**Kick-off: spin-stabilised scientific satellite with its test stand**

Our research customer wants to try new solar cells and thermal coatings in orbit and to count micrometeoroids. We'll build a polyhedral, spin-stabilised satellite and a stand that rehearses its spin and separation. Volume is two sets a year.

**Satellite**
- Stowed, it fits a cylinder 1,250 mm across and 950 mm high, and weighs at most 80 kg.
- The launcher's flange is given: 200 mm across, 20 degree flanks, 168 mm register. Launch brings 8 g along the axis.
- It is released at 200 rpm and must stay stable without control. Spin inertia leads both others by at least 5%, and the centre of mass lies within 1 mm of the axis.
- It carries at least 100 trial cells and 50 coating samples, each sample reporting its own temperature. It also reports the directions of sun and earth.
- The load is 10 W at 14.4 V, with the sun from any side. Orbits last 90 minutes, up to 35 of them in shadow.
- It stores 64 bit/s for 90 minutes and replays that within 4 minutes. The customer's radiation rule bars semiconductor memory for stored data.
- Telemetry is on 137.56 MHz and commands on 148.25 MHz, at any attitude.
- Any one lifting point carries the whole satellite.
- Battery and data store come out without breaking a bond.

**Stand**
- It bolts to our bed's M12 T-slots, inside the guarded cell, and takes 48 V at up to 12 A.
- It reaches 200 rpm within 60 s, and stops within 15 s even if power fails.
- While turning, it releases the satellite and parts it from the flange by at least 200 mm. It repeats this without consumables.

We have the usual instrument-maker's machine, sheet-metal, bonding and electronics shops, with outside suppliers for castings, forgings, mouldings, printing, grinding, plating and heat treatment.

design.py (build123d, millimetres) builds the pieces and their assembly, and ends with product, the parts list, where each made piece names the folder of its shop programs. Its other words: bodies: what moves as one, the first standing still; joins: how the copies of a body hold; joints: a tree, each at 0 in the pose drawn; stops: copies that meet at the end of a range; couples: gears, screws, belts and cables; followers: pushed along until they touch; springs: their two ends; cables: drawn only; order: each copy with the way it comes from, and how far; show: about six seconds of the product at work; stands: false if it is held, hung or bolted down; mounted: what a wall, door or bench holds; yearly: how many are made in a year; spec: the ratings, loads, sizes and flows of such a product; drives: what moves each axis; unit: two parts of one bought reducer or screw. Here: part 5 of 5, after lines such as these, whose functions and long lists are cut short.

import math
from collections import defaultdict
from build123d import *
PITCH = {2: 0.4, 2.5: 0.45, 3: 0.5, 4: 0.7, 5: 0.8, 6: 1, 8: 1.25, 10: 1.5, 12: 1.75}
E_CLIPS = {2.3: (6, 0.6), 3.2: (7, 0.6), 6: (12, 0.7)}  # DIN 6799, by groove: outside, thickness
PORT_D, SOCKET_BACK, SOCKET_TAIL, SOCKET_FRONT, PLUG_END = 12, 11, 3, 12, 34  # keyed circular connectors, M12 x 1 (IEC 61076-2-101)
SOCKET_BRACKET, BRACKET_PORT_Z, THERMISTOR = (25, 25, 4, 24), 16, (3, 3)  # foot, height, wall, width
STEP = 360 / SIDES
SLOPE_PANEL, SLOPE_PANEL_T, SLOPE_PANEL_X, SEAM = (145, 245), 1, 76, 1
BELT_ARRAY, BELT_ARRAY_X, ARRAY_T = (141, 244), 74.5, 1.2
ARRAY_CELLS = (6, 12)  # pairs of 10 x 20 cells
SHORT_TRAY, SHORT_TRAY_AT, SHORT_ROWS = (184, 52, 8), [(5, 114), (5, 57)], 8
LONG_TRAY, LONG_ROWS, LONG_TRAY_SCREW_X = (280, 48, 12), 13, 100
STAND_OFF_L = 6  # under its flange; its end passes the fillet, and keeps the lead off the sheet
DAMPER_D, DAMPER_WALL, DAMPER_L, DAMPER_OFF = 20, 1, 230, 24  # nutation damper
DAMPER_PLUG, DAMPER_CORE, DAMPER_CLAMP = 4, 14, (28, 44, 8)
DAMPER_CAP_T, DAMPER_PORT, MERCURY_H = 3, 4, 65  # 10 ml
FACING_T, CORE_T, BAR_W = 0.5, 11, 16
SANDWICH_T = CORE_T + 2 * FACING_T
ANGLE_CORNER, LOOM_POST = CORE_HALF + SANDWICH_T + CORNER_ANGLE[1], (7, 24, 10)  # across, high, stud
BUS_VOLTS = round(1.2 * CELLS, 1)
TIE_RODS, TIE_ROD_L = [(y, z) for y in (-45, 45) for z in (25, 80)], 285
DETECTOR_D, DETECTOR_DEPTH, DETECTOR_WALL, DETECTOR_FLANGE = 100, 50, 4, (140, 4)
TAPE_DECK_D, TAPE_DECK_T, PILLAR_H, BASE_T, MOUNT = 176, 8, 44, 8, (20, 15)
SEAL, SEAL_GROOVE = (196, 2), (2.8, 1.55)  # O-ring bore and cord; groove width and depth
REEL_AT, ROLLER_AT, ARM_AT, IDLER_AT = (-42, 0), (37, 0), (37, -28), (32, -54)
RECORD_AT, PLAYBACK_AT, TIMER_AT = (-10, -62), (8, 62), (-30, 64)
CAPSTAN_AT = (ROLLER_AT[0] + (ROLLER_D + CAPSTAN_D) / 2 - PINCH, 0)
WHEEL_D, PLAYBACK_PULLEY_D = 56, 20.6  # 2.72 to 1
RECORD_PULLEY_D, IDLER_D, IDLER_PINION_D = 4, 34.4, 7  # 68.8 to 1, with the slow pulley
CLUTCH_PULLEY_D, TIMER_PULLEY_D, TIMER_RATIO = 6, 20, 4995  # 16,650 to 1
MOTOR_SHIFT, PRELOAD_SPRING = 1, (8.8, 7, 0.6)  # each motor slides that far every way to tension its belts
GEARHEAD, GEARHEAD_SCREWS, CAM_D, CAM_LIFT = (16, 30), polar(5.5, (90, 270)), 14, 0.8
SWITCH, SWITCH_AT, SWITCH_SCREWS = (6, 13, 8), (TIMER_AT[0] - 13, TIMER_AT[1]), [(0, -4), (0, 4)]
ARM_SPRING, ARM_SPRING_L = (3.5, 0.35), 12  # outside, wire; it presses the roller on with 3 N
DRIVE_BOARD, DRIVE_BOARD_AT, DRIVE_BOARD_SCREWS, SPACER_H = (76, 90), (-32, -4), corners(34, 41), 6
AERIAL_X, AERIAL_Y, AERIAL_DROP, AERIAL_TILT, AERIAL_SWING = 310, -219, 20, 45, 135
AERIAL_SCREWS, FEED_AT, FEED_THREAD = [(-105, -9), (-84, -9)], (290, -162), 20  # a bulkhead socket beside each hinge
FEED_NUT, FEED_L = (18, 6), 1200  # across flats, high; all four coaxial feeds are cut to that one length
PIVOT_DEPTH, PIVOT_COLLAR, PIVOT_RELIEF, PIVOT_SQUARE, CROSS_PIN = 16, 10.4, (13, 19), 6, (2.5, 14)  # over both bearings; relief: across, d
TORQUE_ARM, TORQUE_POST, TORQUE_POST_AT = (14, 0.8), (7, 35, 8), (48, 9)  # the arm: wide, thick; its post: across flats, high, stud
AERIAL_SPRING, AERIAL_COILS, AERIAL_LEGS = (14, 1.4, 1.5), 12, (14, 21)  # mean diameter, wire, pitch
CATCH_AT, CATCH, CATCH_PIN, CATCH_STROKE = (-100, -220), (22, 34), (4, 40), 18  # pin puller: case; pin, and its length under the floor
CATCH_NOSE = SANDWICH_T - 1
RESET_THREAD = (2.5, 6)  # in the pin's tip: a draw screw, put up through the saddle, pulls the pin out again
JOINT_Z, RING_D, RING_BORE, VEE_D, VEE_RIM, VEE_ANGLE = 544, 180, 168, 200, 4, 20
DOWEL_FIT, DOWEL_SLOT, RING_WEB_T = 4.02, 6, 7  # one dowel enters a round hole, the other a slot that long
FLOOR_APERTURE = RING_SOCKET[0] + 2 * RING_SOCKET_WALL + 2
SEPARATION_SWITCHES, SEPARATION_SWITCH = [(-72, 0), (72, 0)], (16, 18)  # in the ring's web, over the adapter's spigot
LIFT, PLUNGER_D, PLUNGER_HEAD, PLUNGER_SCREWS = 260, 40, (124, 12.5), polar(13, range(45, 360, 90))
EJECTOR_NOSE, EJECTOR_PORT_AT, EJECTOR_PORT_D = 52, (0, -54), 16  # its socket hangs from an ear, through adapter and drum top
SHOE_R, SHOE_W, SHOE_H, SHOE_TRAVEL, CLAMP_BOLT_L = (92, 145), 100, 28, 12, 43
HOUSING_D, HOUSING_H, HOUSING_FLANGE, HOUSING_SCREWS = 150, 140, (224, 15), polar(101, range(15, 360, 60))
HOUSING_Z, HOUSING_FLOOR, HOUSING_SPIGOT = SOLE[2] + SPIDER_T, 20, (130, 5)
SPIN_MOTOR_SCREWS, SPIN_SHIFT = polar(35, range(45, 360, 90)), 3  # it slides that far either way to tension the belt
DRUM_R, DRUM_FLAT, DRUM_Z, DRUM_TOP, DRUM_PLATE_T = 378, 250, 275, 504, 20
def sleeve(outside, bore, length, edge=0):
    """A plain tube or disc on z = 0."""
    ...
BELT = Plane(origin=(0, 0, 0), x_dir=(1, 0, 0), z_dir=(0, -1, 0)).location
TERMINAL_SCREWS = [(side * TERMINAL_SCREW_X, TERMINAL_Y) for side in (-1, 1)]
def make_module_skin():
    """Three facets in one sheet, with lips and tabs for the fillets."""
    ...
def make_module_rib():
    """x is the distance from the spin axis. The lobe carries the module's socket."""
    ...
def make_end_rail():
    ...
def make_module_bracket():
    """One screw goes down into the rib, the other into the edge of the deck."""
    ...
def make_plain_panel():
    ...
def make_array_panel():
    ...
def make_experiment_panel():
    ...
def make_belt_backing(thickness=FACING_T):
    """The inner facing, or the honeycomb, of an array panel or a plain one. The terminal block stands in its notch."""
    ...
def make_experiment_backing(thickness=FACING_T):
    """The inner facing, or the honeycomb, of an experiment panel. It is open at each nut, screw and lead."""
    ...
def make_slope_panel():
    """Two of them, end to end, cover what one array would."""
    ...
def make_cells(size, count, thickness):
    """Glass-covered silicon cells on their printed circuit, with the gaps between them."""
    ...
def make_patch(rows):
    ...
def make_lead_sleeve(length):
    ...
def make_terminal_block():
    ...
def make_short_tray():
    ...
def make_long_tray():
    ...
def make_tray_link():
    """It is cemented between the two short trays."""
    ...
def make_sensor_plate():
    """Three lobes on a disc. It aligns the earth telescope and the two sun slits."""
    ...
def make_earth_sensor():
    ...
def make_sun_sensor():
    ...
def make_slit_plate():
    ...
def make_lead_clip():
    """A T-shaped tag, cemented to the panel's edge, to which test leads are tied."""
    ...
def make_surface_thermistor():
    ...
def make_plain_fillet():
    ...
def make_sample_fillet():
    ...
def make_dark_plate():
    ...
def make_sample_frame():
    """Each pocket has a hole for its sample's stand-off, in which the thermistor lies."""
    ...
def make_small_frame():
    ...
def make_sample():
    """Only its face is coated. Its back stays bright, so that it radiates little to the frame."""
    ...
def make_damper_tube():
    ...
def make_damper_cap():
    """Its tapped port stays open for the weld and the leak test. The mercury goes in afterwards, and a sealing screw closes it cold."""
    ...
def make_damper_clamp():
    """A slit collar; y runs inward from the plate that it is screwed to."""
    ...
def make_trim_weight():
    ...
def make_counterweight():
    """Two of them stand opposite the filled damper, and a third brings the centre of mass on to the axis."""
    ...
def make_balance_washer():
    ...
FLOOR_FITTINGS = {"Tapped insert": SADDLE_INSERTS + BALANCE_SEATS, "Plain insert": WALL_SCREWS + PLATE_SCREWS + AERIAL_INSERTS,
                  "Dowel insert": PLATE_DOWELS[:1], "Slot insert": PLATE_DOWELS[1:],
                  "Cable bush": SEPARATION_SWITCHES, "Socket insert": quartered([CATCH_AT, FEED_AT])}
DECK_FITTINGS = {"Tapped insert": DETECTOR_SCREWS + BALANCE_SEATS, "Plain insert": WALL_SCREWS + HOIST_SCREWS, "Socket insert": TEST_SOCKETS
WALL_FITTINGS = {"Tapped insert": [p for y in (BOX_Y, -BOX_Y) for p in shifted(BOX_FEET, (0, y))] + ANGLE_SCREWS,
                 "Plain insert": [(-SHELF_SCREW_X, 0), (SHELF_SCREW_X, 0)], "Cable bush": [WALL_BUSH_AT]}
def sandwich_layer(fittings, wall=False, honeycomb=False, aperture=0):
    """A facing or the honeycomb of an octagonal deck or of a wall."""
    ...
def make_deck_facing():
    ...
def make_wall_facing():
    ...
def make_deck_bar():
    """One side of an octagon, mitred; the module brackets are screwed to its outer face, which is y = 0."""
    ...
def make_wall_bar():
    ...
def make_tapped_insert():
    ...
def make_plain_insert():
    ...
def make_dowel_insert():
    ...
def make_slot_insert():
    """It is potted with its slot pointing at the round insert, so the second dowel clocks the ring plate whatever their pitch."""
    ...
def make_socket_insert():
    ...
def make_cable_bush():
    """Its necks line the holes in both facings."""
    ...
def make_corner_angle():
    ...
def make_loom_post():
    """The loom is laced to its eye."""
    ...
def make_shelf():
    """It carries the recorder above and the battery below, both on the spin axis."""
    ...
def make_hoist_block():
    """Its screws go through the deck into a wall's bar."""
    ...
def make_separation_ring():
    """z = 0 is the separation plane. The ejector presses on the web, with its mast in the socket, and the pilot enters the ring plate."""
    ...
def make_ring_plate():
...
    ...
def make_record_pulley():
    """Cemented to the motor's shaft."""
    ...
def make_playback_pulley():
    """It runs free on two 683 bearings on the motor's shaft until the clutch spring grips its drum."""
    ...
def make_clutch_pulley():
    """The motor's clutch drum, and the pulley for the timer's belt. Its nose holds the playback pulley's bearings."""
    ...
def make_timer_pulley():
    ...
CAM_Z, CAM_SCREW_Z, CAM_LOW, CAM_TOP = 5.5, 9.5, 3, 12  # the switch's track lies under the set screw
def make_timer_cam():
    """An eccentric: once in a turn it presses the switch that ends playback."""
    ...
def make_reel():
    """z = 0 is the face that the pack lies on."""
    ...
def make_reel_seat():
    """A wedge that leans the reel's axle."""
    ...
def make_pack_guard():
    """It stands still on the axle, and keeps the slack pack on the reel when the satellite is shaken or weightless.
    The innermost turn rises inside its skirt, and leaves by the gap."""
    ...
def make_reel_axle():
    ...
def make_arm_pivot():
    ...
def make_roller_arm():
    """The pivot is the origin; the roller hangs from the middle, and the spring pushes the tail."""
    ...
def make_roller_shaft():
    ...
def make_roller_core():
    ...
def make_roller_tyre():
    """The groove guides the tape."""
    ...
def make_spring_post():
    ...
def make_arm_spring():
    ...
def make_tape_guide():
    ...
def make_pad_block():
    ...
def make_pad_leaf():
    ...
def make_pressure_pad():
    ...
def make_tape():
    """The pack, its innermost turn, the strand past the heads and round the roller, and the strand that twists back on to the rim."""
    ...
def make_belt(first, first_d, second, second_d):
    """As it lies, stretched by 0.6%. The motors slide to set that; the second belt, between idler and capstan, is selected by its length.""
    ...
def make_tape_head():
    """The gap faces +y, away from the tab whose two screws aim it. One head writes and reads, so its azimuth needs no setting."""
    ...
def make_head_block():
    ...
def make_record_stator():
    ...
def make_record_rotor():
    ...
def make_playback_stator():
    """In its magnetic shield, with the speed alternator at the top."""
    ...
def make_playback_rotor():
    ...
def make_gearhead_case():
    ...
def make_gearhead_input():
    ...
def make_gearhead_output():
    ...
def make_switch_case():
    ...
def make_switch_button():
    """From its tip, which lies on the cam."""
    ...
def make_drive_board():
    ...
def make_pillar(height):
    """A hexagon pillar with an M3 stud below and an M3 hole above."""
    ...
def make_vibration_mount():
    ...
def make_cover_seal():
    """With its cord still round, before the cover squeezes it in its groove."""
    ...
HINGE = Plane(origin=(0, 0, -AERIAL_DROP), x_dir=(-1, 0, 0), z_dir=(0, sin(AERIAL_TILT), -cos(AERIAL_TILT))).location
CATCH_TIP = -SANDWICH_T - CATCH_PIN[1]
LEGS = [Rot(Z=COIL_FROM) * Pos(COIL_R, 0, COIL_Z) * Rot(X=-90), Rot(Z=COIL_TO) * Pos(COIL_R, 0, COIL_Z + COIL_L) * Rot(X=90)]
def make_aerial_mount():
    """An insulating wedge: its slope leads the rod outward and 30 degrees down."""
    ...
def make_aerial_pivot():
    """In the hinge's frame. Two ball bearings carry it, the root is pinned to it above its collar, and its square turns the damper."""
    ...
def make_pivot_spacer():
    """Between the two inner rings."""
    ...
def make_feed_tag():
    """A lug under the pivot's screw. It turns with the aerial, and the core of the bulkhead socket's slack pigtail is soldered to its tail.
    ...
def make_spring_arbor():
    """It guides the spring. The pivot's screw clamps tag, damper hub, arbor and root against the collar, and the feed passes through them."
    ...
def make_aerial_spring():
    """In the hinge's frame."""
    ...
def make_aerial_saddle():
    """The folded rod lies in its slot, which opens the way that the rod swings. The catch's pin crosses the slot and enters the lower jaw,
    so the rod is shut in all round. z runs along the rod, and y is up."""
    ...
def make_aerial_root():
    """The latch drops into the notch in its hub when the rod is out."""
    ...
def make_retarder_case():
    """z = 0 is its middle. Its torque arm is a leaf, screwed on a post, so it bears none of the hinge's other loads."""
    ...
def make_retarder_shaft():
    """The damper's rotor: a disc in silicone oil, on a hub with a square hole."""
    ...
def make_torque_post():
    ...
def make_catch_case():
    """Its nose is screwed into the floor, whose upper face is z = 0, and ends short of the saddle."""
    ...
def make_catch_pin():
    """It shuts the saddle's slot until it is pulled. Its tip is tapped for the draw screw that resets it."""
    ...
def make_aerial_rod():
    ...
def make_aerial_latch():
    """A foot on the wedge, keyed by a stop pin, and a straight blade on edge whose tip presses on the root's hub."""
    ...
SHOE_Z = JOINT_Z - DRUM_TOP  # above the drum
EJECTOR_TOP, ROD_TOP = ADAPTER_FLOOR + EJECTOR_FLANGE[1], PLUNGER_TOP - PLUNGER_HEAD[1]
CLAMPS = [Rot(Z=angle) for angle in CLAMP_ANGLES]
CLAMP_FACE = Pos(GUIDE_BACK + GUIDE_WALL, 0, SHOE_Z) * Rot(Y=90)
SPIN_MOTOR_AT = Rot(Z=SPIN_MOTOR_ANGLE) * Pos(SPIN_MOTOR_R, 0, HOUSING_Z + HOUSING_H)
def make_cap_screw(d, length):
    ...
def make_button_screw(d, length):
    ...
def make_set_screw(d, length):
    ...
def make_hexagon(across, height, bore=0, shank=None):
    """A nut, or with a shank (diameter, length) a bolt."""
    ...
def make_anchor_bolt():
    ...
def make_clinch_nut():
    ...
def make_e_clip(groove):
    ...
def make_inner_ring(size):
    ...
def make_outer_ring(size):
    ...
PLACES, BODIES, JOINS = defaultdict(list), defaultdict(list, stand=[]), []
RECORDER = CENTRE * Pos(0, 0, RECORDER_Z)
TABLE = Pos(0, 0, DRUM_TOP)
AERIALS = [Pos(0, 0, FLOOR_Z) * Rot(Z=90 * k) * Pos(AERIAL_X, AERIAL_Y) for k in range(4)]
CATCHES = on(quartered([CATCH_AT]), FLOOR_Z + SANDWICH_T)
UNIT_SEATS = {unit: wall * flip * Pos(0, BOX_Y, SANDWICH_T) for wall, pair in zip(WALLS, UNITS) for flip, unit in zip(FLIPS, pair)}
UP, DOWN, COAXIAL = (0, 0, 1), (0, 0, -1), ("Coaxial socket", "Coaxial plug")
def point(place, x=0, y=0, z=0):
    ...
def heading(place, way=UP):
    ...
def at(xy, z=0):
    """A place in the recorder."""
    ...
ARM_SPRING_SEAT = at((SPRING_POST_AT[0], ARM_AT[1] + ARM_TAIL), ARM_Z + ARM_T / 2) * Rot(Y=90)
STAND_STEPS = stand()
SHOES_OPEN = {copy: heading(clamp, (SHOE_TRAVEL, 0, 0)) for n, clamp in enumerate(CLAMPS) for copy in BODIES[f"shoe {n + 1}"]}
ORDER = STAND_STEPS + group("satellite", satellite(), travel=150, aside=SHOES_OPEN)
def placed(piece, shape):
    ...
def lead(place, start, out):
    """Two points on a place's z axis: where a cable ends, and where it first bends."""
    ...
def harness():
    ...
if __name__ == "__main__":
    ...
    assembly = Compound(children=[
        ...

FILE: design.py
        *placed("Floor honeycomb", sandwich_layer(FLOOR_FITTINGS, honeycomb=True, aperture=FLOOR_APERTURE)),  # Floor honeycomb
        *placed("Deck bar", make_deck_bar()),  # Deck bar
        *placed("Tapped insert", make_tapped_insert()),  # Tapped insert
        *placed("Plain insert", make_plain_insert()),  # Plain insert
        *placed("Dowel insert", make_dowel_insert()),  # Dowel insert
        *placed("Slot insert", make_slot_insert()),  # Slot insert
        *placed("Cable bush", make_cable_bush()),  # Cable bush
        *placed("Socket insert", make_socket_insert()),  # Socket insert
        *placed("Ring plate", make_ring_plate()),  # Ring plate
        *placed("Separation ring", make_separation_ring()),  # Separation ring
        *placed("Separation switch", make_separation_switch()),  # Separation switch
        *placed("Wall facing", make_wall_facing()),  # Wall facing
        *placed("Wall honeycomb", sandwich_layer(WALL_FITTINGS, wall=True, honeycomb=True)),  # Wall honeycomb
        *placed("Wall bar", make_wall_bar()),  # Wall bar
        *placed("Shelf", make_shelf()),  # Shelf
        *placed("Battery cell", make_battery_cell()),  # Battery cell
        *placed("Battery end", make_battery_end()),  # Battery end
        *placed("Cell link", make_cell_link()),  # Cell link
        *placed("Post fuse", make_post_fuse()),  # Post fuse
        *placed("Battery fuse", make_battery_fuse()),  # Battery fuse
        *placed("Socket bracket", make_socket_bracket()),  # Socket bracket
        *placed("Thermistor", sleeve(THERMISTOR[0], 0, THERMISTOR[1])),  # Thermistor
        *placed("Surface thermistor", make_surface_thermistor()),  # Surface thermistor
        *placed("Tape deck", make_tape_deck()),  # Tape deck
        *placed("Record stator", make_record_stator()),  # Record stator
        *placed("Record rotor", make_record_rotor()),  # Record rotor
        *placed("Record pulley", make_record_pulley()),  # Record pulley
        *placed("Idler", make_idler()),  # Idler
        *placed("First belt", make_belt(RECORD_AT, RECORD_PULLEY_D, IDLER_AT, IDLER_D)),  # First belt
        *placed("Playback stator", make_playback_stator()),  # Playback stator
        *placed("Playback rotor", make_playback_rotor()),  # Playback rotor
        *placed("Playback pulley", make_playback_pulley()),  # Playback pulley
        *placed("Clutch spring", make_clutch_spring()),  # Clutch spring
        *placed("Clutch pulley", make_clutch_pulley()),  # Clutch pulley
        *placed("Gearhead case", make_gearhead_case()),  # Gearhead case
        *placed("Gearhead input", make_gearhead_input()),  # Gearhead input
        *placed("Gearhead output", make_gearhead_output()),  # Gearhead output
        *placed("Timer pulley", make_timer_pulley()),  # Timer pulley
        *placed("Timer belt", make_belt(PLAYBACK_AT, CLUTCH_PULLEY_D, TIMER_AT, TIMER_PULLEY_D)),  # Timer belt
        *placed("Timer cam", make_timer_cam()),  # Timer cam
        *placed("Switch case", make_switch_case()),  # Switch case
        *placed("Switch button", make_switch_button()),  # Switch button
        *placed("Capstan", make_capstan()),  # Capstan
        *placed("Flywheel", make_flywheel()),  # Flywheel
        *placed("Slow pulley", make_slow_pulley()),  # Slow pulley
        *placed("Clutch hub", make_clutch_hub()),  # Clutch hub
        *placed("Second belt", make_belt(IDLER_AT, IDLER_PINION_D, CAPSTAN_AT, WHEEL_D)),  # Second belt
        *placed("Playback belt", make_belt(PLAYBACK_AT, PLAYBACK_PULLEY_D, CAPSTAN_AT, WHEEL_D)),  # Playback belt
        *placed("Capstan basket", make_capstan_basket()),  # Capstan basket
        *placed("Preload spring", sleeve(*PRELOAD_SPRING)),  # Preload spring
        *placed("Preload cap", make_preload_cap()),  # Preload cap
        *placed("Reel seat", make_reel_seat()),  # Reel seat
        *placed("Reel axle", make_reel_axle()),  # Reel axle
        *placed("Reel", make_reel()),  # Reel
        *placed("Tape guide", make_tape_guide()),  # Tape guide
        *placed("Head block", make_head_block()),  # Head block
        *placed("Erase head", make_tape_head()),  # Erase head
        *placed("Record head", make_tape_head()),  # Record head
        *placed("Pad leaf", make_pad_leaf()),  # Pad leaf
        *placed("Pressure pad", make_pressure_pad()),  # Pressure pad
        *placed("Pad block", make_pad_block()),  # Pad block
        *placed("Arm pivot", make_arm_pivot()),  # Arm pivot
        *placed("Roller arm", make_roller_arm()),  # Roller arm
        *placed("Roller shaft", make_roller_shaft()),  # Roller shaft
        *placed("Roller core", make_roller_core()),  # Roller core
        *placed("Roller tyre", make_roller_tyre()),  # Roller tyre
        *placed("Spring post", make_spring_post()),  # Spring post
        *placed("Arm spring", make_arm_spring()),  # Arm spring
        *placed("Tape loop", make_tape()),  # Tape loop
        *placed("Pack guard", make_pack_guard()),  # Pack guard
        *placed("Recorder base", make_recorder_base()),  # Recorder base
        *placed("Sealed socket", make_socket()),  # Sealed socket
        *placed("Plug", make_plug()),  # Plug
        *placed("Board spacer", make_pillar(SPACER_H)),  # Board spacer
        *placed("Drive board", make_drive_board()),  # Drive board
        *placed("Deck pillar", make_pillar(PILLAR_H)),  # Deck pillar
        *placed("Cover seal", make_cover_seal()),  # Cover seal
        *placed("Recorder cover", make_recorder_cover()),  # Recorder cover
        *placed("Vibration mount", make_vibration_mount()),  # Vibration mount
        *placed("Corner angle", make_corner_angle()),  # Corner angle
        *placed("Loom post", make_loom_post()),  # Loom post
        *placed("Unit box", make_unit_box()),  # Unit box
        *placed("Six-port box", make_six_port_box()),  # Six-port box
        *placed("Coaxial socket", make_socket()),  # Coaxial socket
        *placed("Coaxial plug", make_plug()),  # Coaxial plug
        *placed("Socket", make_socket()),  # Socket
        *placed("Regulator board", make_unit_board()),  # Regulator board
        *placed("Unit lid", make_unit_lid()),  # Unit lid
        *placed("Distribution board", make_unit_board()),  # Distribution board
        *placed("Transmitter board", make_unit_board()),  # Transmitter board
        *placed("Network board", make_unit_board()),  # Network board
        *placed("Encoder board", make_unit_board()),  # Encoder board
        *placed("Experiment board", make_unit_board()),  # Experiment board
        *placed("Decoder board", make_unit_board()),  # Decoder board
        *placed("Receiver board", make_unit_board()),  # Receiver board
        *placed("Aerial mount", make_aerial_mount()),  # Aerial mount
        *placed("Aerial pivot", make_aerial_pivot()),  # Aerial pivot
        *placed("Pivot spacer", make_pivot_spacer()),  # Pivot spacer
        *placed("Feed socket", make_socket(FEED_THREAD)),  # Feed socket
        *placed("Retarder case", make_retarder_case()),  # Retarder case
        *placed("Retarder shaft", make_retarder_shaft()),  # Retarder shaft
        *placed("Torque post", make_torque_post()),  # Torque post
        *placed("Feed tag", make_feed_tag()),  # Feed tag
        *placed("Aerial latch", make_aerial_latch()),  # Aerial latch
        *placed("Aerial root", make_aerial_root()),  # Aerial root
        *placed("Aerial rod", make_aerial_rod()),  # Aerial rod
        *placed("Aerial spring", make_aerial_spring()),  # Aerial spring
        *placed("Spring arbor", make_spring_arbor()),  # Spring arbor
        *placed("Aerial saddle", make_aerial_saddle()),  # Aerial saddle
        *placed("Catch case", make_catch_case()),  # Catch case
        *placed("Catch pin", make_catch_pin()),  # Catch pin
        *placed("Deck facing", make_deck_facing()),  # Deck facing
        *placed("Deck honeycomb", sandwich_layer(DECK_FITTINGS, honeycomb=True, aperture=DETECTOR_D + 1)),  # Deck honeycomb
        *placed("Detector housing", make_detector_housing()),  # Detector housing
        *placed("Target post", make_target_post()),  # Target post
        *placed("Target", make_target()),  # Target
        *placed("Detector grid", make_detector_grid()),  # Detector grid
        *placed("Hoist block", make_hoist_block()),  # Hoist block
        *placed("Module skin", make_module_skin()),  # Module skin
        *placed("Module rib", make_module_rib()),  # Module rib
        *placed("Array panel", make_array_panel()),  # Array panel
        *placed("Belt honeycomb", make_belt_backing(CORE_T)),  # Belt honeycomb
        *placed("Belt backing", make_belt_backing()),  # Belt backing
        *placed("Covered belt array", make_cells(BELT_ARRAY, (1, 2), ARRAY_T)),  # Covered belt array
        *placed("Terminal block", make_terminal_block()),  # Terminal block
        *placed("Covered slope array", make_cells(SLOPE_PANEL, (1, 2), ARRAY_T)),  # Covered slope array
        *placed("Lead sleeve 1.5", make_lead_sleeve(1.5)),  # Lead sleeve 1.5
        *placed("End rail", make_end_rail()),  # End rail
        *placed("Module bracket", make_module_bracket()),  # Module bracket
        *placed("Bare belt array", make_cells(BELT_ARRAY, ARRAY_CELLS, ARRAY_T)),  # Bare belt array
        *placed("Bare slope array", make_cells(SLOPE_PANEL, ARRAY_CELLS, ARRAY_T)),  # Bare slope array
        *placed("Experiment panel", make_experiment_panel()),  # Experiment panel
        *placed("Experiment honeycomb", make_experiment_backing(CORE_T)),  # Experiment honeycomb
        *placed("Experiment backing", make_experiment_backing()),  # Experiment backing
        *placed("Short tray", make_short_tray()),  # Short tray
        *placed("Thin patch short", make_patch(SHORT_ROWS)),  # Thin patch short
        *placed("Lead sleeve 8.5", make_lead_sleeve(8.5)),  # Lead sleeve 8.5
        *placed("Long tray", make_long_tray()),  # Long tray
        *placed("Thin patch long", make_patch(LONG_ROWS)),  # Thin patch long
        *placed("Lead sleeve 12.5", make_lead_sleeve(12.5)),  # Lead sleeve 12.5
        *placed("Sensor plate", make_sensor_plate()),  # Sensor plate
        *placed("Earth sensor", make_earth_sensor()),  # Earth sensor
        *placed("Sun sensor", make_sun_sensor()),  # Sun sensor
        *placed("Lead sleeve 7.5", make_lead_sleeve(7.5)),  # Lead sleeve 7.5
        *placed("Slit plate", make_slit_plate()),  # Slit plate
        *placed("Tray link", make_tray_link()),  # Tray link
        *placed("Lead clip", make_lead_clip()),  # Lead clip
        *placed("Slope panel", make_slope_panel()),  # Slope panel
        *placed("Glass patch short", make_patch(SHORT_ROWS)),  # Glass patch short
        *placed("Glass patch long", make_patch(LONG_ROWS)),  # Glass patch long
        *placed("Plain panel", make_plain_panel()),  # Plain panel
        *placed("Sample fillet", make_sample_fillet()),  # Sample fillet
        *placed("Sample frame", make_sample_frame()),  # Sample frame
        *placed("Sample", make_sample()),  # Sample
        *placed("Sample stand-off", make_lead_sleeve(STAND_OFF_L)),  # Sample stand-off
        *placed("Small frame", make_small_frame()),  # Small frame
        *placed("Plain fillet", make_plain_fillet()),  # Plain fillet
        *placed("Light plate", make_dark_plate()),  # Light plate
        *placed("Trim weight", make_trim_weight()),  # Trim weight
        *placed("Counterweight", make_counterweight()),  # Counterweight
        *placed("Balance washer", make_balance_washer()),  # Balance washer
        *placed("Dark plate", make_dark_plate()),  # Dark plate
        *placed("Damper tube", make_damper_tube()),  # Damper tube
        *placed("Damper cap", make_damper_cap()),  # Damper cap
        *placed("Damper screen", sleeve(DAMPER_D - 2 * DAMPER_WALL - 0.1, DAMPER_CORE + 0.1, DAMPER_L - 2 * DAMPER_PLUG)),  # Damper screen
        *placed("Damper clamp", make_damper_clamp()),  # Damper clamp
        *placed("Sealing screw", make_button_screw(DAMPER_PORT, 6)),  # Sealing screw
        *placed("Mercury", sleeve(DAMPER_CORE, 0, MERCURY_H)),  # Mercury
        *placed("Anchor bolt", make_anchor_bolt()),  # Anchor bolt
        *placed("Button screw M2.5x6", make_button_screw(2.5, 6)),  # Button screw M2.5x6
        *placed("Button screw M3x6", make_button_screw(3, 6)),  # Button screw M3x6
        *placed("Button screw M3x8", make_button_screw(3, 8)),  # Button screw M3x8
        *placed("Button screw M3x12", make_button_screw(3, 12)),  # Button screw M3x12
        *placed("Button screw M3x16", make_button_screw(3, 16)),  # Button screw M3x16
        *placed("Button screw M4x10", make_button_screw(4, 10)),  # Button screw M4x10
        *placed("Button screw M4x12", make_button_screw(4, 12)),  # Button screw M4x12
        *placed("Button screw M4x16", make_button_screw(4, 16)),  # Button screw M4x16
        *placed("Button screw M4x20", make_button_screw(4, 20)),  # Button screw M4x20
        *placed("Button screw M4x30", make_button_screw(4, 30)),  # Button screw M4x30
        *placed("Button screw M4x35", make_button_screw(4, 35)),  # Button screw M4x35
        *placed("Button screw M5x10", make_button_screw(5, 10)),  # Button screw M5x10
        *placed("Button screw M5x12", make_button_screw(5, 12)),  # Button screw M5x12
        *placed("Button screw M5x16", make_button_screw(5, 16)),  # Button screw M5x16
        *placed("Cap screw M2x4", make_cap_screw(2, 4)),  # Cap screw M2x4
        *placed("Cap screw M2x5", make_cap_screw(2, 5)),  # Cap screw M2x5
        *placed("Cap screw M2x6", make_cap_screw(2, 6)),  # Cap screw M2x6
        *placed("Cap screw M2x12", make_cap_screw(2, 12)),  # Cap screw M2x12
        *placed("Cap screw M3x6", make_cap_screw(3, 6)),  # Cap screw M3x6
        *placed("Cap screw M3x8", make_cap_screw(3, 8)),  # Cap screw M3x8
        *placed("Cap screw M3x16", make_cap_screw(3, 16)),  # Cap screw M3x16
        *placed("Cap screw M3x25", make_cap_screw(3, 25)),  # Cap screw M3x25
        *placed("Cap screw M4x10", make_cap_screw(4, 10)),  # Cap screw M4x10
        *placed("Cap screw M4x12", make_cap_screw(4, 12)),  # Cap screw M4x12
        *placed("Cap screw M4x16", make_cap_screw(4, 16)),  # Cap screw M4x16
        *placed("Cap screw M4x20", make_cap_screw(4, 20)),  # Cap screw M4x20
        *placed("Cap screw M4x25", make_cap_screw(4, 25)),  # Cap screw M4x25
        *placed("Cap screw M4x30", make_cap_screw(4, 30)),  # Cap screw M4x30
        *placed("Cap screw M5x20", make_cap_screw(5, 20)),  # Cap screw M5x20
        *placed("Cap screw M6x16", make_cap_screw(6, 16)),  # Cap screw M6x16
        *placed("Cap screw M6x20", make_cap_screw(6, 20)),  # Cap screw M6x20
        *placed("Cap screw M6x25", make_cap_screw(6, 25)),  # Cap screw M6x25
        *placed("Cap screw M6x35", make_cap_screw(6, 35)),  # Cap screw M6x35
        *placed("Cap screw M6x70", make_cap_screw(6, 70)),  # Cap screw M6x70
        *placed("Cap screw M8x30", make_cap_screw(8, 30)),  # Cap screw M8x30
        *placed("Cap screw M8x35", make_cap_screw(8, 35)),  # Cap screw M8x35
        *placed("Cap screw M8x60", make_cap_screw(8, 60)),  # Cap screw M8x60
        *placed("Clinch nut M3", make_clinch_nut()),  # Clinch nut M3
        *placed("Dowel 2.5x10", sleeve(2.5, 0, 10, 0.3)),  # Dowel 2.5x10
        *placed("Dowel 2.5x14", sleeve(CROSS_PIN[0], 0, CROSS_PIN[1], 0.3)),  # Dowel 2.5x14
        *placed("Dowel 4x16", sleeve(4, 0, 16, 0.3)),  # Dowel 4x16
        *placed("Dowel 4x20", sleeve(4, 0, 20, 0.3)),  # Dowel 4x20
        *placed("Dowel 4x45", sleeve(4, 0, 45, 0.3)),  # Dowel 4x45
        *placed("E-clip 2.3", make_e_clip(2.3)),  # E-clip 2.3
        *placed("E-clip 3.2", make_e_clip(3.2)),  # E-clip 3.2
        *placed("E-clip 6", make_e_clip(6)),  # E-clip 6
        *placed("Inner ring 683", make_inner_ring("683")),  # Inner ring 683
        *placed("Inner ring 684", make_inner_ring("684")),  # Inner ring 684
        *placed("Inner ring 685", make_inner_ring("685")),  # Inner ring 685
        *placed("Inner ring 688", make_inner_ring("688")),  # Inner ring 688
        *placed("Inner ring 6016", make_inner_ring("6016")),  # Inner ring 6016
        *placed("Nut M5", make_hexagon(8, 4.7, 5)),  # Nut M5
        *placed("Nut M12x1", make_hexagon(*FEED_NUT, PORT_D)),  # Nut M12x1
        *placed("Outer ring 683", make_outer_ring("683")),  # Outer ring 683
        *placed("Outer ring 684", make_outer_ring("684")),  # Outer ring 684
        *placed("Outer ring 685", make_outer_ring("685")),  # Outer ring 685
        *placed("Outer ring 688", make_outer_ring("688")),  # Outer ring 688
        *placed("Outer ring 6016", make_outer_ring("6016")),  # Outer ring 6016
        *placed("Set screw M2x3", make_set_screw(2, 3)),  # Set screw M2x3
        *placed("Set screw M4x6", make_set_screw(4, 6)),  # Set screw M4x6
        *placed("Tie rod", make_set_screw(5, TIE_ROD_L)),  # Tie rod
        *placed("Washer M3", sleeve(7, 3.2, 0.5)),  # Washer M3
        *placed("Washer M4", sleeve(12, 4.3, 1)),  # Washer M4
    ])


# ---- The product
ALLOY, SHEET, STAINLESS, BRASS, LAMINATE = "aluminium 6061-T6", "aluminium 5052-H32", "stainless steel 303", "brass C360", "phenolic laminate"
BARE, WHITE, BLACK, GREY, DARK = "aluminium", "white paint", "#1c1c1c paint", "#8f918d paint", "#4b4d4b paint"
MADE = {
    "Module skin": (SHEET, "#9a9c98 paint"), "Module rib": (ALLOY, BARE), "End rail": (ALLOY, BLACK), "Module bracket": (ALLOY, BLACK),

    "Plain panel": (ALLOY, GREY), "Array panel": (ALLOY, WHITE), "Experiment panel": (ALLOY, "#b9bbb6 paint"), "Slope panel": (SHEET, WHITE),
    "Short tray": (ALLOY, BARE), "Long tray": (ALLOY, BARE), "Sensor plate": (ALLOY, BARE), "Slit plate": (ALLOY, BARE),
    "Lead clip": ("phosphor bronze", "silver"), "Tray link": (ALLOY, BARE), "Belt backing": (ALLOY, BARE), "Experiment backing": (ALLOY, BARE),
    "Plain fillet": (SHEET, "#b9bbb6 paint"), "Sample fillet": (SHEET, "#b9bbb6 paint"), "Dark plate": (ALLOY, BLACK), "Light plate": (ALLOY, GREY),
    "Sample frame": (LAMINATE, "black plastic"), "Small frame": (LAMINATE, "black plastic"), "Sample": (SHEET, "#b9bbb6 paint"),
    "Damper tube": ("stainless steel 304", "stainless steel"), "Damper cap": ("stainless steel 304", "stainless steel"), "Damper clamp": (ALLOY, BARE),
    "Trim weight": (BRASS, "brass"), "Counterweight": (BRASS, "brass"), "Balance washer": ("brass C260", "brass"),
    "Floor facing": (ALLOY, BARE), "Deck facing": (ALLOY, WHITE), "Wall facing": (ALLOY, BARE), "Deck bar": (ALLOY, WHITE), "Wall bar": (ALLOY, BARE),
    "Tapped insert": (ALLOY, BARE), "Plain insert": (ALLOY, BARE), "Socket insert": (ALLOY, BARE), "Cable bush": (LAMINATE, "brown plastic"),
    "Corner angle": (ALLOY, BARE), "Shelf": (ALLOY, BARE), "Separation ring": ("aluminium 7075-T6", BARE), "Ring plate": ("aluminium 7075-T6", BARE),
    "Dowel insert": (ALLOY, BARE), "Slot insert": (ALLOY, BARE), "Hoist block": (ALLOY, BLACK), "Socket bracket": (ALLOY, BARE),
    "Unit box": (ALLOY, "#c9b46a paint"), "Six-port box": (ALLOY, "#c9b46a paint"), "Unit lid": (ALLOY, "#c9b46a paint"),
    **{f"{name} board": ("FR4", "green plastic") for name in [*UNIT_SEATS, "Drive"]},
    "Battery end": (ALLOY, BARE), "Cell link": ("copper", "copper"),
    "Detector housing": (ALLOY, BARE), "Target post": (LAMINATE, "brown plastic"), "Target": ("brass C260", "gold"),
    "Detector grid": ("stainless steel 304", "stainless steel"),
    "Recorder base": (ALLOY, BARE), "Recorder cover": (SHEET, BARE), "Tape deck": (ALLOY, BARE),
    "Capstan": ("stainless steel 420", "stainless steel"), "Clutch hub": (STAINLESS, "stainless steel"), "Clutch spring": ("spring steel", "steel"),
    "Slow pulley": (STAINLESS, "stainless steel"), "Flywheel": (BRASS, "brass"), "Capstan basket": (ALLOY, BARE), "Preload cap": (ALLOY, BARE),
    "Idler": (STAINLESS, "stainless steel"), "Record pulley": (BRASS, "brass"), "Playback pulley": (STAINLESS, "stainless steel"),
    "Clutch pulley": (STAINLESS, "stainless steel"), "Timer pulley": (BRASS, "brass"), "Timer cam": (BRASS, "brass"),
    "Reel": (ALLOY, BARE), "Pack guard": ("PA12", "white plastic"), "Reel axle": (STAINLESS, "stainless steel"), "Arm pivot": (STAINLESS, "stainless steel"),
    "Roller arm": (ALLOY, BARE), "Reel seat": (ALLOY, BARE), "Head block": (ALLOY, BARE),
    "Roller shaft": (STAINLESS, "stainless steel"), "Roller core": (ALLOY, BARE), "Spring post": (ALLOY, BARE),
    "Arm spring": ("stainless steel 304", "stainless steel"),
    "Tape guide": (STAINLESS, "stainless steel"), "Pad block": (ALLOY, BARE), "Pad leaf": ("phosphor bronze", "bronze"), "Pressure pad": ("felt", "white felt"),
    "Aerial mount": (LAMINATE, "#3a2c22 plastic"), "Feed tag": ("brass C260", "silver"), "Aerial root": (BRASS, "silver"),
    "Aerial rod": ("brass C260", "silver"), "Aerial latch": ("stainless spring steel 301", "stainless steel"), "Spring arbor": (BRASS, "silver"),
    "Aerial spring": ("stainless spring steel 301", "stainless steel"), "Aerial saddle": (LAMINATE, "#3a2c22 plastic"),
    "Aerial pivot": (STAINLESS, "stainless steel"), "Pivot spacer": (STAINLESS, "stainless steel"),
    "Front strap": (SHEET, "#555754 paint"), "Side strap": (SHEET, "#555754 paint"), "Hood lip": (SHEET, "#6d6f6c paint"), "Connector angle": (ALLOY, DARK),
    "Sole plate": (ALLOY, "#6d6f6c paint"), "Pedestal": (ALLOY, "#a5a7a3 paint"), "Pedestal cap": (ALLOY, DARK), "Pedestal hood": (SHEET, "#646663 paint"),
    "Spider": (ALLOY, BLACK), "Spindle housing": (ALLOY, BLACK), "Bearing spacer": (ALLOY, BARE), "Spindle": ("steel C45", "blackened steel"),
    "Spindle washer": ("steel C45", "blackened steel"), "Drum bottom": (ALLOY, "#6d6f6c paint"), "Drum top": (ALLOY, "#6d6f6c paint"),
    "Drum wall": (ALLOY, "#3c3e3c paint"),
    "Drum jamb": (ALLOY, "#6d6f6c paint"), "Steady post": (ALLOY, BARE), "Adapter": (ALLOY, BLACK), "Key pin": (STAINLESS, "stainless steel"),
    "Plunger head": (ALLOY, BARE), "Clamp shoe": (ALLOY, "black plastic"), "Shoe nut": ("phosphor bronze", "bronze"), "Shoe guide": (ALLOY, BLACK),
    "Post cushion": ("rubber NBR", "black rubber"), "Motor plate": (ALLOY, BLACK), "Spin pulley": ("steel C45", "blackened steel"),
    "Brake disc": ("stainless steel 420", "stainless steel"), "Hub spacer": (ALLOY, BLACK), "Inner spacer": (ALLOY, BARE),
}


def thread(male, d, start, end, pitch=None):
    """Along z, or between two points."""
    ends = [[0, 0, z] if isinstance(z, (int, float)) else list(z) for z in (start, end)]
    return {"male": male, "d": d, "pitch": pitch or PITCH[d], "from": ends[0], "to": ends[1]}


def bought(name, finish, material, grams, *threads, **words):
    return {"bought": name, "finish": finish, "material": material, "grams": grams, **({"threads": list(threads)} if threads else {}), **words}


CELL_BLUE, STEEL, FILM_BROWN = "#141c3c plastic", "stainless steel", "#8a5a1e plastic"
RECORD_UNIT = "two-phase hysteresis synchronous motor 14 V 137.5 Hz 0.3 W 4125 rpm"
PLAYBACK_UNIT = "shielded DC motor 12 V 1 W 5000 rpm with speed alternator"
TIMER_UNIT, SWITCH_UNIT = "planetary gearbox 16 mm 4995:1", "subminiature change-over microswitch 28 V 1 A"
RETARDER_UNIT = "sealed rotary disc damper 47 mm with spring-steel torque arm, 6 mm square hole, 2 N m at 20 rpm, 50 rpm at most"
CATCH_UNIT = "electric pin-puller actuator M12 x 1, 4 mm pin, 18 mm stroke, 20 N, 14 V 0.45 A, with cut-off switch, reset by an M2.5 draw screw in its tip"
SPIN_UNIT = "servo motor 60 mm, 48 V 400 W, 1.27 N m, 3000 rpm, with encoder, and driver with brake output"
EJECTOR_UNIT = ("in-line electric cylinder, guided non-rotating rod (150 N m across, 30 N m about it), 260 mm stroke, 1200 N, 150 mm/s, 48 V 250 W, "
                "with brake, encoder, driver and M12 x 1 socket")
CLAMP_UNIT = "geared servo motor 40 mm with thrust bearing and M10 lead screw, 48 V 80 W, 2 N m, 5 N m peak, 300 rpm, with encoder and driver"
SLIP_RING_UNIT = "flanged slip ring 45 mm, 2 ways of 12 A and 4 for data, 300 rpm"
PLUG_THREAD = thread(False, PORT_D, 4, SOCKET_FRONT, 1)
SOCKET_THREADS = [thread(True, PORT_D, 0, -8, 1), thread(True, PORT_D, 2, SOCKET_FRONT, 1)]
BOUGHT = {
    "Bare belt array": bought("solar cell module 141 x 244, 144 silicon cells under glass, 21 V 3 W", CELL_BLUE, "glass", 75),
    "Bare slope array": bought("solar cell module 145 x 245, 144 silicon cells under glass, 21 V 3 W", CELL_BLUE, "glass", 85),
    "Covered belt array": bought("solar cell module 141 x 244, 21 V 3 W, under protective film", "white plastic", "glass", 75),
    "Covered slope array": bought("solar cell module 145 x 245, 21 V 3 W, under protective film", "white plastic", "glass", 85),
    "Thin patch short": bought("solar cell patch, 16 cells 0.125 thick under 0.1 ceria glass, on polyimide", "#4a4e58 plastic", "glass", 5),
    "Thin patch long": bought("solar cell patch, 26 cells 0.125 thick under 0.1 ceria glass, under protective film", "white plastic", "glass", 8),
    "Glass patch short": bought("solar cell patch, 16 cells under plain glass or fused silica", CELL_BLUE, "glass", 10),
    "Glass patch long": bought("solar cell patch, 26 cells under ceria glass", CELL_BLUE, "glass", 16),
    "Terminal block": bought("solder terminal block, 14 ways, 5 A", "black plastic", "bakelite", 8,
            *[thread(False, 3, (x, 0, 0), (x, 0, -8)) for x, _ in TERMINAL_SCREWS]),
    **{piece: bought(f"flanged polyimide feed-through bush 3.9 x 3.1 x {piece.split()[2]}", "#d8a838 plastic", "polyimide", 0.1)
       for piece in PLACES if piece.startswith("Lead sleeve")},
    "Sample stand-off": bought(f"flanged polyimide bush 3.9 x 3.1 x {STAND_OFF_L}", "#d8a838 plastic", "polyimide", 0.1),
    "Earth sensor": bought("earth horizon sensor 12 V 0.05 W", "#8f918d paint", "aluminium", 55),
    "Sun sensor": bought("sun slit sensor, photocell", "black plastic", "aluminium", 9),
    "Damper screen": bought("rolled stainless wire screen", STEEL, STEEL, 35),
    "Floor honeycomb": bought("aluminium 5056 honeycomb 11 mm, 4.8 mm hexagons, cut for the floor", "#c8b878 paint", "aluminium honeycomb", 305),
    "Deck honeycomb": bought("aluminium 5056 honeycomb 11 mm, 4.8 mm hexagons, cut for the deck", "#c8b878 paint", "aluminium honeycomb", 300),
    "Wall honeycomb": bought("aluminium 5056 honeycomb 11 mm, 4.8 mm hexagons, cut for a wall", "#c8b878 paint", "aluminium honeycomb", 185),
    "Belt honeycomb": bought("aluminium 5056 honeycomb 11 mm, 4.8 mm hexagons, cut for a belt panel", "#c8b878 paint", "aluminium honeycomb", 52),
    "Experiment honeycomb": bought("aluminium 5056 honeycomb 11 mm, 4.8 mm hexagons, cut for an experiment panel", "#c8b878 paint", "aluminium honeycomb", 50),
    "Separation switch": bought("sealed plunger switch M12 x 1, normally closed, 4 mm travel, 28 V 2 A, with keyed socket", STEEL, STEEL, 35, thread(True, PORT_D, -RING_WEB_T - 2, 0, 1),
            thread(True, PORT_D, SEPARATION_SWITCH[1], SEPARATION_SWITCH[1] + 10, 1)),
    "Sealing screw": bought("stainless sealing screw M4 x 6, with an FKM ring under its head", STEEL, STEEL, 1.2, thread(True, DAMPER_PORT, 0, -6)),
    "Mercury": bought("triple-distilled mercury, 10 ml", "chrome", "liquid mercury", 135),
    "Thermistor": bought("glass bead thermistor 10 kohm, on a twisted pair", "black plastic", "glass", 0.1),
    "Surface thermistor": bought("thermistor 10 kohm on a 10 mm aluminium bonding pad, with a twisted pair", "black plastic", "aluminium", 0.2),
    "Preload spring": bought("bearing preload wave spring 8.8 x 7, 1.2 free, 5 N at 0.6", STEEL, STEEL, 0.05, flexible=True),
    "Spindle spring": bought("bearing preload wave spring 124 x 113, 7 free, 400 N at 4", "steel", "spring steel", 25),
    "Brake caliper": bought("spring-applied disc brake caliper, 250 N at the rim, for a 5 mm disc, released by a solenoid of 48 V 20 W", BLACK, "aluminium", 1100),
    "Spin stator": bought(SPIN_UNIT, BLACK, "aluminium", 1050, *[thread(False, 5, (x, y, 0), (x, y, -10)) for x, y in SPIN_MOTOR_SCREWS]),
    "Spin rotor": bought(SPIN_UNIT, "steel", "steel", 400),
    "Spin belt": bought("endless flat belt 20 x 1, polyester in NBR, 600 long", "black rubber", "rubber NBR", 13, flexible=True),
    "Slip ring stator": bought(SLIP_RING_UNIT, BARE, "aluminium", 110), "Slip ring rotor": bought(SLIP_RING_UNIT, STEEL, STEEL, 60),
    "Ejector case": bought(EJECTOR_UNIT, BLACK, "aluminium", 2600,
            thread(True, PORT_D, *[(*EJECTOR_PORT_AT, -DRUM_PLATE_T - z) for z in (0, SOCKET_FRONT - 2)], 1)),
    "Plunger": bought(EJECTOR_UNIT, STEEL, STEEL, 1100, *[thread(False, 6, (x, y, ROD_TOP), (x, y, ROD_TOP - 12)) for x, y in PLUNGER_SCREWS]),
    "Clamp motor": bought(CLAMP_UNIT, BLACK, "aluminium", 560), "Clamp bolt": bought(CLAMP_UNIT, "steel", "steel", 48, thread(True, 10, 0, -CLAMP_BOLT_L)),
    "Stand socket": bought("keyed hybrid panel socket M12 x 1, 48 V 12 A and data", "nickel", "brass", 14, *SOCKET_THREADS),
    "Stand plug": bought("keyed hybrid cable plug M12 x 1, 48 V 12 A and data", "nickel", "brass", 24, PLUG_THREAD),
    "Coaxial socket": bought("coaxial panel socket 50 ohm, M12 x 1", "nickel", "brass", 14, *SOCKET_THREADS),
    "Feed socket": bought("coaxial bulkhead socket 50 ohm, M12 x 1 x 20, with its flexible pigtail", "nickel", "brass", 20,
            thread(True, PORT_D, 0, -FEED_THREAD, 1), SOCKET_THREADS[1]),
    "Coaxial plug": bought("coaxial cable plug 50 ohm, M12 x 1", "nickel", "brass", 24, PLUG_THREAD),
    "Socket": bought("keyed panel socket M12 x 1, 17 ways of 1.5 A", "nickel", "brass", 14, *SOCKET_THREADS),
    "Sealed socket": bought("hermetic keyed panel socket M12 x 1, 17 ways of 1.5 A, with its bonded seal", "nickel", "brass", 14, *SOCKET_THREADS),
    "Loom post": bought("hexagon lacing post 7 x 24, M4 stud", BARE, "aluminium", 3, thread(True, 4, 0, -LOOM_POST[2])),
    "Retarder case": bought(RETARDER_UNIT, STEEL, STEEL, 42), "Retarder shaft": bought(RETARDER_UNIT, STEEL, STEEL, 14),
    "Torque post": bought("hexagon pillar M4 x 35, male and female", STEEL, STEEL, 10, thread(True, 4, 0, -TORQUE_POST[2]),
            thread(False, 4, TORQUE_POST[1], TORQUE_POST[1] - TORQUE_POST[2] - 4)),
    "Catch case": bought(CATCH_UNIT, BARE, "aluminium", 35, thread(True, PORT_D, 0, -CATCH_NOSE, 1), thread(True, PORT_D, CATCH[1], CATCH[1] + 10, 1)),
    "Catch pin": bought(CATCH_UNIT, STEEL, STEEL, 8, thread(False, RESET_THREAD[0], CATCH_TIP, CATCH_TIP + RESET_THREAD[1])),
    "Battery fuse": bought("panel fuse holder M12 x 1 with fuse 5 x 20, 3.15 A slow", "black plastic", "bakelite", 8, thread(True, PORT_D, 0, -SANDWICH_T, 1)),
    "Post fuse": bought("sealed battery post fuse 32 V 5 A slow, breaks 1 kA, with solder tag", "black plastic", "bakelite", 4),
    "Plug": bought("keyed cable plug M12 x 1, 17 ways of 1.5 A, for a bundle of up to 8 mm", "nickel", "brass", 24, PLUG_THREAD),
    "Battery cell": bought("sealed nickel-cadmium cell 1.2 V 10 Ah", STEEL, STEEL, 440),
    "Record stator": bought(RECORD_UNIT, STEEL, STEEL, 55), "Record rotor": bought(RECORD_UNIT, STEEL, STEEL, 15),
    "Playback stator": bought(PLAYBACK_UNIT, STEEL, STEEL, 150), "Playback rotor": bought(PLAYBACK_UNIT, "copper", STEEL, 45),
    "Gearhead case": bought(TIMER_UNIT, STEEL, STEEL, 18, *[thread(False, 2, (x, y, -TAPE_DECK_T), (x, y, -TAPE_DECK_T - 5)) for x, y in GEARHEAD_SCREWS]),
    "Gearhead input": bought(TIMER_UNIT, STEEL, STEEL, 6), "Gearhead output": bought(TIMER_UNIT, STEEL, STEEL, 8),
    "Switch case": bought(SWITCH_UNIT, "black plastic", "bakelite", 1.5), "Switch button": bought(SWITCH_UNIT, "red plastic", "acetal", 0.1),
    "Erase head": bought("magnetic erase head, 6.35 mm tape, with fixing tab", STEEL, STEEL, 9),
    "Record head": bought("magnetic record and playback head, 6.35 mm tape, with fixing tab", STEEL, STEEL, 9),
    "Roller tyre": bought("pinch roller tyre 22.9 mm, 55 Shore, ground", "black rubber", "rubber", 2.5),
    "Tape loop": bought("lubricated recording tape 6.35 mm, 61 m, spliced endless", FILM_BROWN, "PET", 19),
    **{f"{name} belt": bought(f"seamless polyester film belt 3 mm wide, {name.lower()} stage", "#d8a838 plastic", "PET", 0.1, flexible=True)
       for name in ("First", "Second", "Playback", "Timer")},
    "Deck pillar": bought("hexagon pillar M3 x 44, male and female", STEEL, STEEL, 8, thread(True, 3, 0, -4), thread(False, 3, PILLAR_H, PILLAR_H - 10)),
    "Board spacer": bought("hexagon pillar M3 x 6, male and female", STEEL, STEEL, 1, thread(True, 3, 0, -4), thread(False, 3, SPACER_H, 1)),
    "Vibration mount": bought("bobbin mount 20 x 15, M4 male and female", "black rubber", "rubber", 14, thread(True, 4, 0, -8),
            thread(False, 4, MOUNT[1], MOUNT[1] - 7)),
    "Cover seal": {"bought": f"ORING {SEAL[0]}x{SEAL[1]}", "material": "rubber FKM"},
    "Outer ring 6016": bought("deep groove ball bearing 6016-2Z", "steel", "steel", 560),
    "Inner ring 6016": bought("deep groove ball bearing 6016-2Z", "steel", "steel", 330),
    **{f"{ring} ring {size}": {"bought": f"BEARING {size}"} for ring in ("Outer", "Inner") for size in ("683", "684", "685", "688")},
    **{f"E-clip {groove}": {"bought": f"DIN6799 {groove}"} for groove in E_CLIPS},
    **{piece: {"bought": "ISO2338 " + piece.split()[1]} for piece in PLACES if piece.startswith("Dowel") and piece not in MADE},
    **{piece: {"bought": f"{standard} {piece.split()[2]}"} for head, standard in (("Cap", "ISO4762"), ("Button", "ISO7380"), ("Set", "ISO4026"))
       for piece in PLACES if piece.startswith(f"{head} screw")},
    "Tie rod": {"bought": f"ROD M5x{TIE_ROD_L}"}, "Nut M5": {"bought": "ISO4032 M5"}, "Nut M12x1": {"bought": "ISO4035 M12x1"},
    "Washer M3": {"bought": "ISO7089 M3"},
    "Washer M4": bought("large washer DIN 9021 M4, 12 x 4.3 x 1", STEEL, STEEL, 0.8), "Clinch nut M3": {"bought": "CLINCH M3"},
    "Anchor bolt": bought("T-slot stud M12 with flange nut, above the bed", "steel", "steel", 65),
}
PIECES = {**{piece: {"folder": piece.lower().replace(" ", "_").replace("-", "_"), "material": material, "finish": finish} for piece, (material, finish) in MADE.items()},
          **BOUGHT}
PIECES["Light plate"]["folder"] = "dark_plate"
for piece in ("Aerial latch", "Pad leaf", "Clutch spring"):
    PIECES[piece]["flexible"] = True
# Where two made pieces screw together
for piece, planned in {"Reel axle": [thread(True, 4, -1.4, -7)], "Arm pivot": [thread(True, 4, -1.4, -7)], "Tape guide": [thread(True, 3, -1, -6)],
                       "Tape deck": [thread(False, d, (*xy, 0), (*xy, -TAPE_DECK_T)) for d, xy in ((4, ARM_AT), (3, GUIDE_SPOT))],
                       "Reel seat": [thread(False, 4, *lead(REEL_SEAT.inverse() * AXLE_FOOT, 0, -REEL_SEAT_H))]}.items():
    PIECES[piece]["threads"] = planned


def spindle_joint(name, xy, moves=None, carrier="satellite", **words):
    return {"name": name, "type": "hinge", "on": carrier, "moves": moves or name, "at": point(at(xy)), "axis": list(UP), **words}


CLAMP_TURNS = 360 * SHOE_TRAVEL / PITCH[10]
RELEASED = {f"clamp screw {n}": CLAMP_TURNS for n in (1, 2)}
JOINTS = [
    {"name": "spin", "type": "hinge", "on": "stand", "moves": "table", "at": [0, 0, HOUSING_Z + HOUSING_H / 2], "axis": list(UP)},
    {"name": "spin rotor", "type": "hinge", "on": "stand", "moves": "spin rotor", "at": point(SPIN_MOTOR_AT), "axis": list(UP)},
    # The ejector lifts the satellite off its seat and clear of the posts, and sets it down again. A sling takes it off the mast from there.
    {"name": "ejector", "type": "slide", "on": "table", "moves": "ejector", "at": point(TABLE), "axis": list(UP), "range": [0, LIFT], "after": RELEASED},
    {"name": "separation", "type": "slide", "on": "table", "moves": "satellite", "at": [0, 0, JOINT_Z], "axis": list(UP), "range": [0, LIFT],
     "after": RELEASED, "comes_out": True},
    *[{"name": f"clamp screw {n + 1}", "type": "hinge", "on": "table", "moves": f"clamp screw {n + 1}", "at": point(TABLE * clamp * CLAMP_FACE),
       "axis": heading(clamp, (-1, 0, 0)), "range": [0, CLAMP_TURNS]} for n, clamp in enumerate(CLAMPS)],
    *[{"name": f"shoe {n + 1}", "type": "slide", "on": "table", "moves": f"shoe {n + 1}", "at": point(TABLE * clamp, SHOE_R[1], 0, SHOE_Z),
       "axis": heading(clamp, (1, 0, 0)), "range": [0, SHOE_TRAVEL]} for n, clamp in enumerate(CLAMPS)],
    # The catch shuts a folded aerial into its saddle. Once it is pulled, the spring swings the aerial out against its damper, and the latch keeps it there.
    *[{"name": f"aerial {k + 1}", "type": "hinge", "on": "satellite", "moves": f"aerial {k + 1}", "at": point(seat * HINGE),
       "axis": heading(seat * HINGE, DOWN), "range": [0, AERIAL_SWING], "after": {**RELEASED, "ejector": LIFT, f"catch {k + 1}": CATCH_STROKE},
       "holds_by": [f"Catch pin-{k + 1}", f"Aerial rod-{k + 1}"]} for k, seat in enumerate(AERIALS)],
    *[{"name": f"catch {k + 1}", "type": "slide", "on": "satellite", "moves": f"catch {k + 1}", "at": point(place), "axis": list(UP),
       "range": [0, CATCH_STROKE]} for k, place in enumerate(CATCHES)],
    spindle_joint("record motor", RECORD_AT, "record rotor"), spindle_joint("idler", IDLER_AT), spindle_joint("slow pulley", CAPSTAN_AT),
    spindle_joint("playback motor", PLAYBACK_AT, "playback rotor"), spindle_joint("capstan", CAPSTAN_AT),
    spindle_joint("roller arm", ARM_AT, range=[0, 5.5]), spindle_joint("roller", ROLLER_AT, carrier="roller arm"),
    {"name": "reel", "type": "hinge", "on": "satellite", "moves": "reel", "at": point(RECORDER * REEL), "axis": heading(REEL)},
    spindle_joint("timer pulley", TIMER_AT), spindle_joint("timer cam", TIMER_AT),
    {"name": "switch button", "type": "slide", "on": "satellite", "moves": "switch button", "at": point(at(SWITCH_AT, CAM_Z)), "axis": [-1, 0, 0],
     "range": [0, 1]},
]
product = {
    "name": "(X-3) satellite on its test stand",
    "yearly": 2,
    "pieces": PIECES,
    "bodies": dict(BODIES),
    "joins": JOINS,  # all screws are set with locking compound, which the joins leave out
    "joints": JOINTS,
    "stops": [*[{"joint": f"aerial {k + 1}", "at": angle, "between": [f"Aerial root-{k + 1}", f"{pin}-{k + 1}"]} for k in range(4)
                for angle, pin in ((0, "Dowel 4x45"), (AERIAL_SWING, "Dowel 4x16"))],
              {"joint": "roller arm", "at": 5.5, "between": ["Roller arm-1", "Spring post-1"]}],
    "couples": [
        {"follows": "spin rotor", "drive": "spin", "between": ["Spin pulley-1", "Spindle-1"], "belt": "Spin belt-1"},
        *[{"follows": f"shoe {n}", "drive": f"clamp screw {n}", "ratio": PITCH[10] / 360, "between": [f"Shoe nut-{n}", f"Clamp bolt-{n}"]} for n in (1, 2)],
        {"follows": "idler", "drive": "record motor", "between": ["Idler-1", "Record pulley-1"], "belt": "First belt-1"},
        {"follows": "slow pulley", "drive": "idler", "between": ["Slow pulley-1", "Idler-1"], "belt": "Second belt-1"},
        {"follows": "capstan", "drive": "playback motor", "between": ["Flywheel-1", "Playback pulley-1"], "belt": "Playback belt-1"},
        {"follows": "roller", "drive": "capstan", "between": ["Roller tyre-1", "Capstan-1"], "friction": True},
        {"follows": "reel", "drive": "roller", "between": ["Reel-1", "Roller tyre-1"], "belt": "Tape loop-1"},
        {"follows": "timer pulley", "drive": "playback motor", "between": ["Timer pulley-1", "Clutch pulley-1"], "belt": "Timer belt-1"},
        {"follows": "timer cam", "drive": "timer pulley", "ratio": 1 / TIMER_RATIO, "between": ["Gearhead output-1", "Gearhead input-1"], "unit": True},
    ],
    "followers": [{"joint": "separation", "between": ["Separation ring-1", "Plunger head-1"], "toward": -1},
                  {"joint": "switch button", "between": ["Switch button-1", "Timer cam-1"], "toward": -1}],
    "springs": [*[{"copy": f"Aerial spring-{k + 1}", "from": ["satellite", point(seat * HINGE * LEGS[1], z=AERIAL_LEGS[1])],
                   "to": [f"aerial {k + 1}", point(seat * HINGE * LEGS[0], z=AERIAL_LEGS[0])]} for k, seat in enumerate(AERIALS)],
                {"copy": "Arm spring-1", "from": ["satellite", point(ARM_SPRING_SEAT)], "to": ["roller arm", point(ARM_SPRING_SEAT, z=ARM_SPRING_L)]}],
    # The spin drive is rated at the spindle, by what its belt passes: it brings table and satellite to 200 rpm in 45 s.
    # Its brake acts on the spindle's own disc, with 30 N m, and stops them in 10 s.
    # The recorder's motors are rated at their own shafts; they draw 0.3 W at 4,125 rpm and 1 W at 5,000 rpm.
    "drives": [{"joint": "spin", "by": ["Spin stator-1", "Spin rotor-1"], "rated": 7, "peak": 10, "speed": 200 * 6, "brake": True},
               {"joint": "ejector", "by": ["Ejector case-1", "Plunger-1"], "rated": 1200, "peak": 1800, "speed": 150, "brake": True},
               *[{"joint": f"clamp screw {n}", "by": [f"Clamp motor-{n}", f"Clamp bolt-{n}"], "rated": 2, "peak": 5, "speed": 300 * 6} for n in (1, 2)],
               {"joint": "record motor", "by": ["Record stator-1", "Record rotor-1"], "rated": 0.0002, "peak": 0.0003, "speed": 4125 * 6},
               {"joint": "playback motor", "by": ["Playback stator-1", "Playback rotor-1"], "rated": 0.001, "peak": 0.003, "speed": 5000 * 6},
               *[{"joint": f"catch {k}", "by": [f"Catch case-{k}", f"Catch pin-{k}"], "rated": 20, "peak": 20, "speed": 100} for k in (1, 2, 3, 4)]],
    # Supply rails
    #   Stand, 48 V, 12 A at most, with a data bus: the test cabinet > two sockets on the right pedestal > spin motor (6 A), and slip ring > the
    #   sockets under the drum's top > ejector (6 A) and clamp motors (3 A each). Each has its own driver and encoder. The spin motor's driver feeds
    #   the caliper's solenoid (0.4 A). The cabinet's stop button cuts the rail, and so does the cell's door while it is open:
    #   the caliper and the ejector's brake close, and the clamps' screws lock themselves.
    #   Array, 21 V, 1 A at most: six cell modules on each array module > its terminal block and socket > regulator (blocking diodes, 16.8 V charger).
    #   Four more on each plain module > its socket, joined in the plug > regulator, in its neighbour's plug but with pins and a diode of their own.
    #   The charging plug on the top deck is a seventh such input.
    #   Bus, 14.4 V, 0.7 A, and 2.5 A as the catches are pulled: battery > 5 A fuse on its post > its plug > 3.15 A fuse and isolation plug on
    #   the top deck > distribution, where the regulator feeds in (fuses, load switch) > first port of each unit.
    #   Logic, 5 V or 12 V, under 0.3 A: made from the bus on each board.
    # Loads and inputs
    #   Record motor, 30 mA, and playback motor, 0.25 A at the start: the bridges of the drive board, by the leads in the recorder.
    #   Heads, speed alternator and the timer's stop switch: drive board; a command starts playback, and the switch ends it.
    #   The recorder's plug > distribution (bus), encoder (data in), decoder (command), transmitter (data out).
    #   The two separation switches lie in series. The load switch closes when both have left the adapter, or when the test plug asks for it on the
    #   stand. That plug also has the encoder's data, the decoder's tones and the detector's test pulse.
    #   Catches, 0.45 A each: distribution, through the arming plug, two seconds after both switches have closed; the test plug cannot fire them.
    #   The arming plug goes in once the satellite is mated, never in the sling; the cabinet's lead in its place closes the loop only at full lift.
    #   Patches, earth and sun sensors, detector: experiment unit > encoder. Thermistors of samples, plain panels and battery: encoder.
    #   Transmitter and receiver > aerial network > four coaxial feeds of one length > the feed sockets, which earth their screens on
    #   the floor > pigtails > the feed tags.
    #   The decoder opens the load switch, which stops both motors and the transmitter. The isolation plug parts the battery from everything.
    # The battery takes four pins a pole, the catches and the regulator's output (31 W, 2.1 A at most) two. Up to four thin leads are laced into one plug.
    "cables": harness(),
    "order": ORDER,
    "show": [{"move": {"spin": 30, "record motor": -24750 * 1.6, **RELEASED}, "seconds": 1.6, "steady": True},
             {"move": {"spin": 150, "ejector": LIFT}, "seconds": 2, "steady": True},
             {"move": {"spin": 180, **{f"catch {k}": CATCH_STROKE for k in (1, 2, 3, 4)}}, "seconds": 0.4, "steady": True},
             {"move": {"spin": 420, "playback motor": -60000, **{f"aerial {k}": AERIAL_SWING for k in (1, 2, 3, 4)}}, "seconds": 2, "steady": True}],
    "stands": False,
    "mounted": [copy for copy in BODIES["stand"] if copy.startswith(("Sole plate", "Anchor bolt"))],
    "spec": {"grams": 66000 + 115000,
             "size": [1100, 1100, None], "volts": BUS_VOLTS, "watts": 10,
             "loads": [{"on": "Plain panel-1", "newtons": 145, "way": heading(Rot(Z=3 * STEP) * BELT)},  # their own mass at 200 rpm
                       {"on": "Experiment panel-1", "newtons": 390, "way": heading(Rot(Z=STEP) * BELT)},
                       {"on": "Array panel-1", "newtons": 160, "way": heading(BELT)},
                       {"on": "Unit box-1", "newtons": 100, "way": heading(BELT)},
                       {"on": "Hoist block-1", "newtons": 650, "way": list(UP)}]},  # the whole satellite on one leg of the sling
}
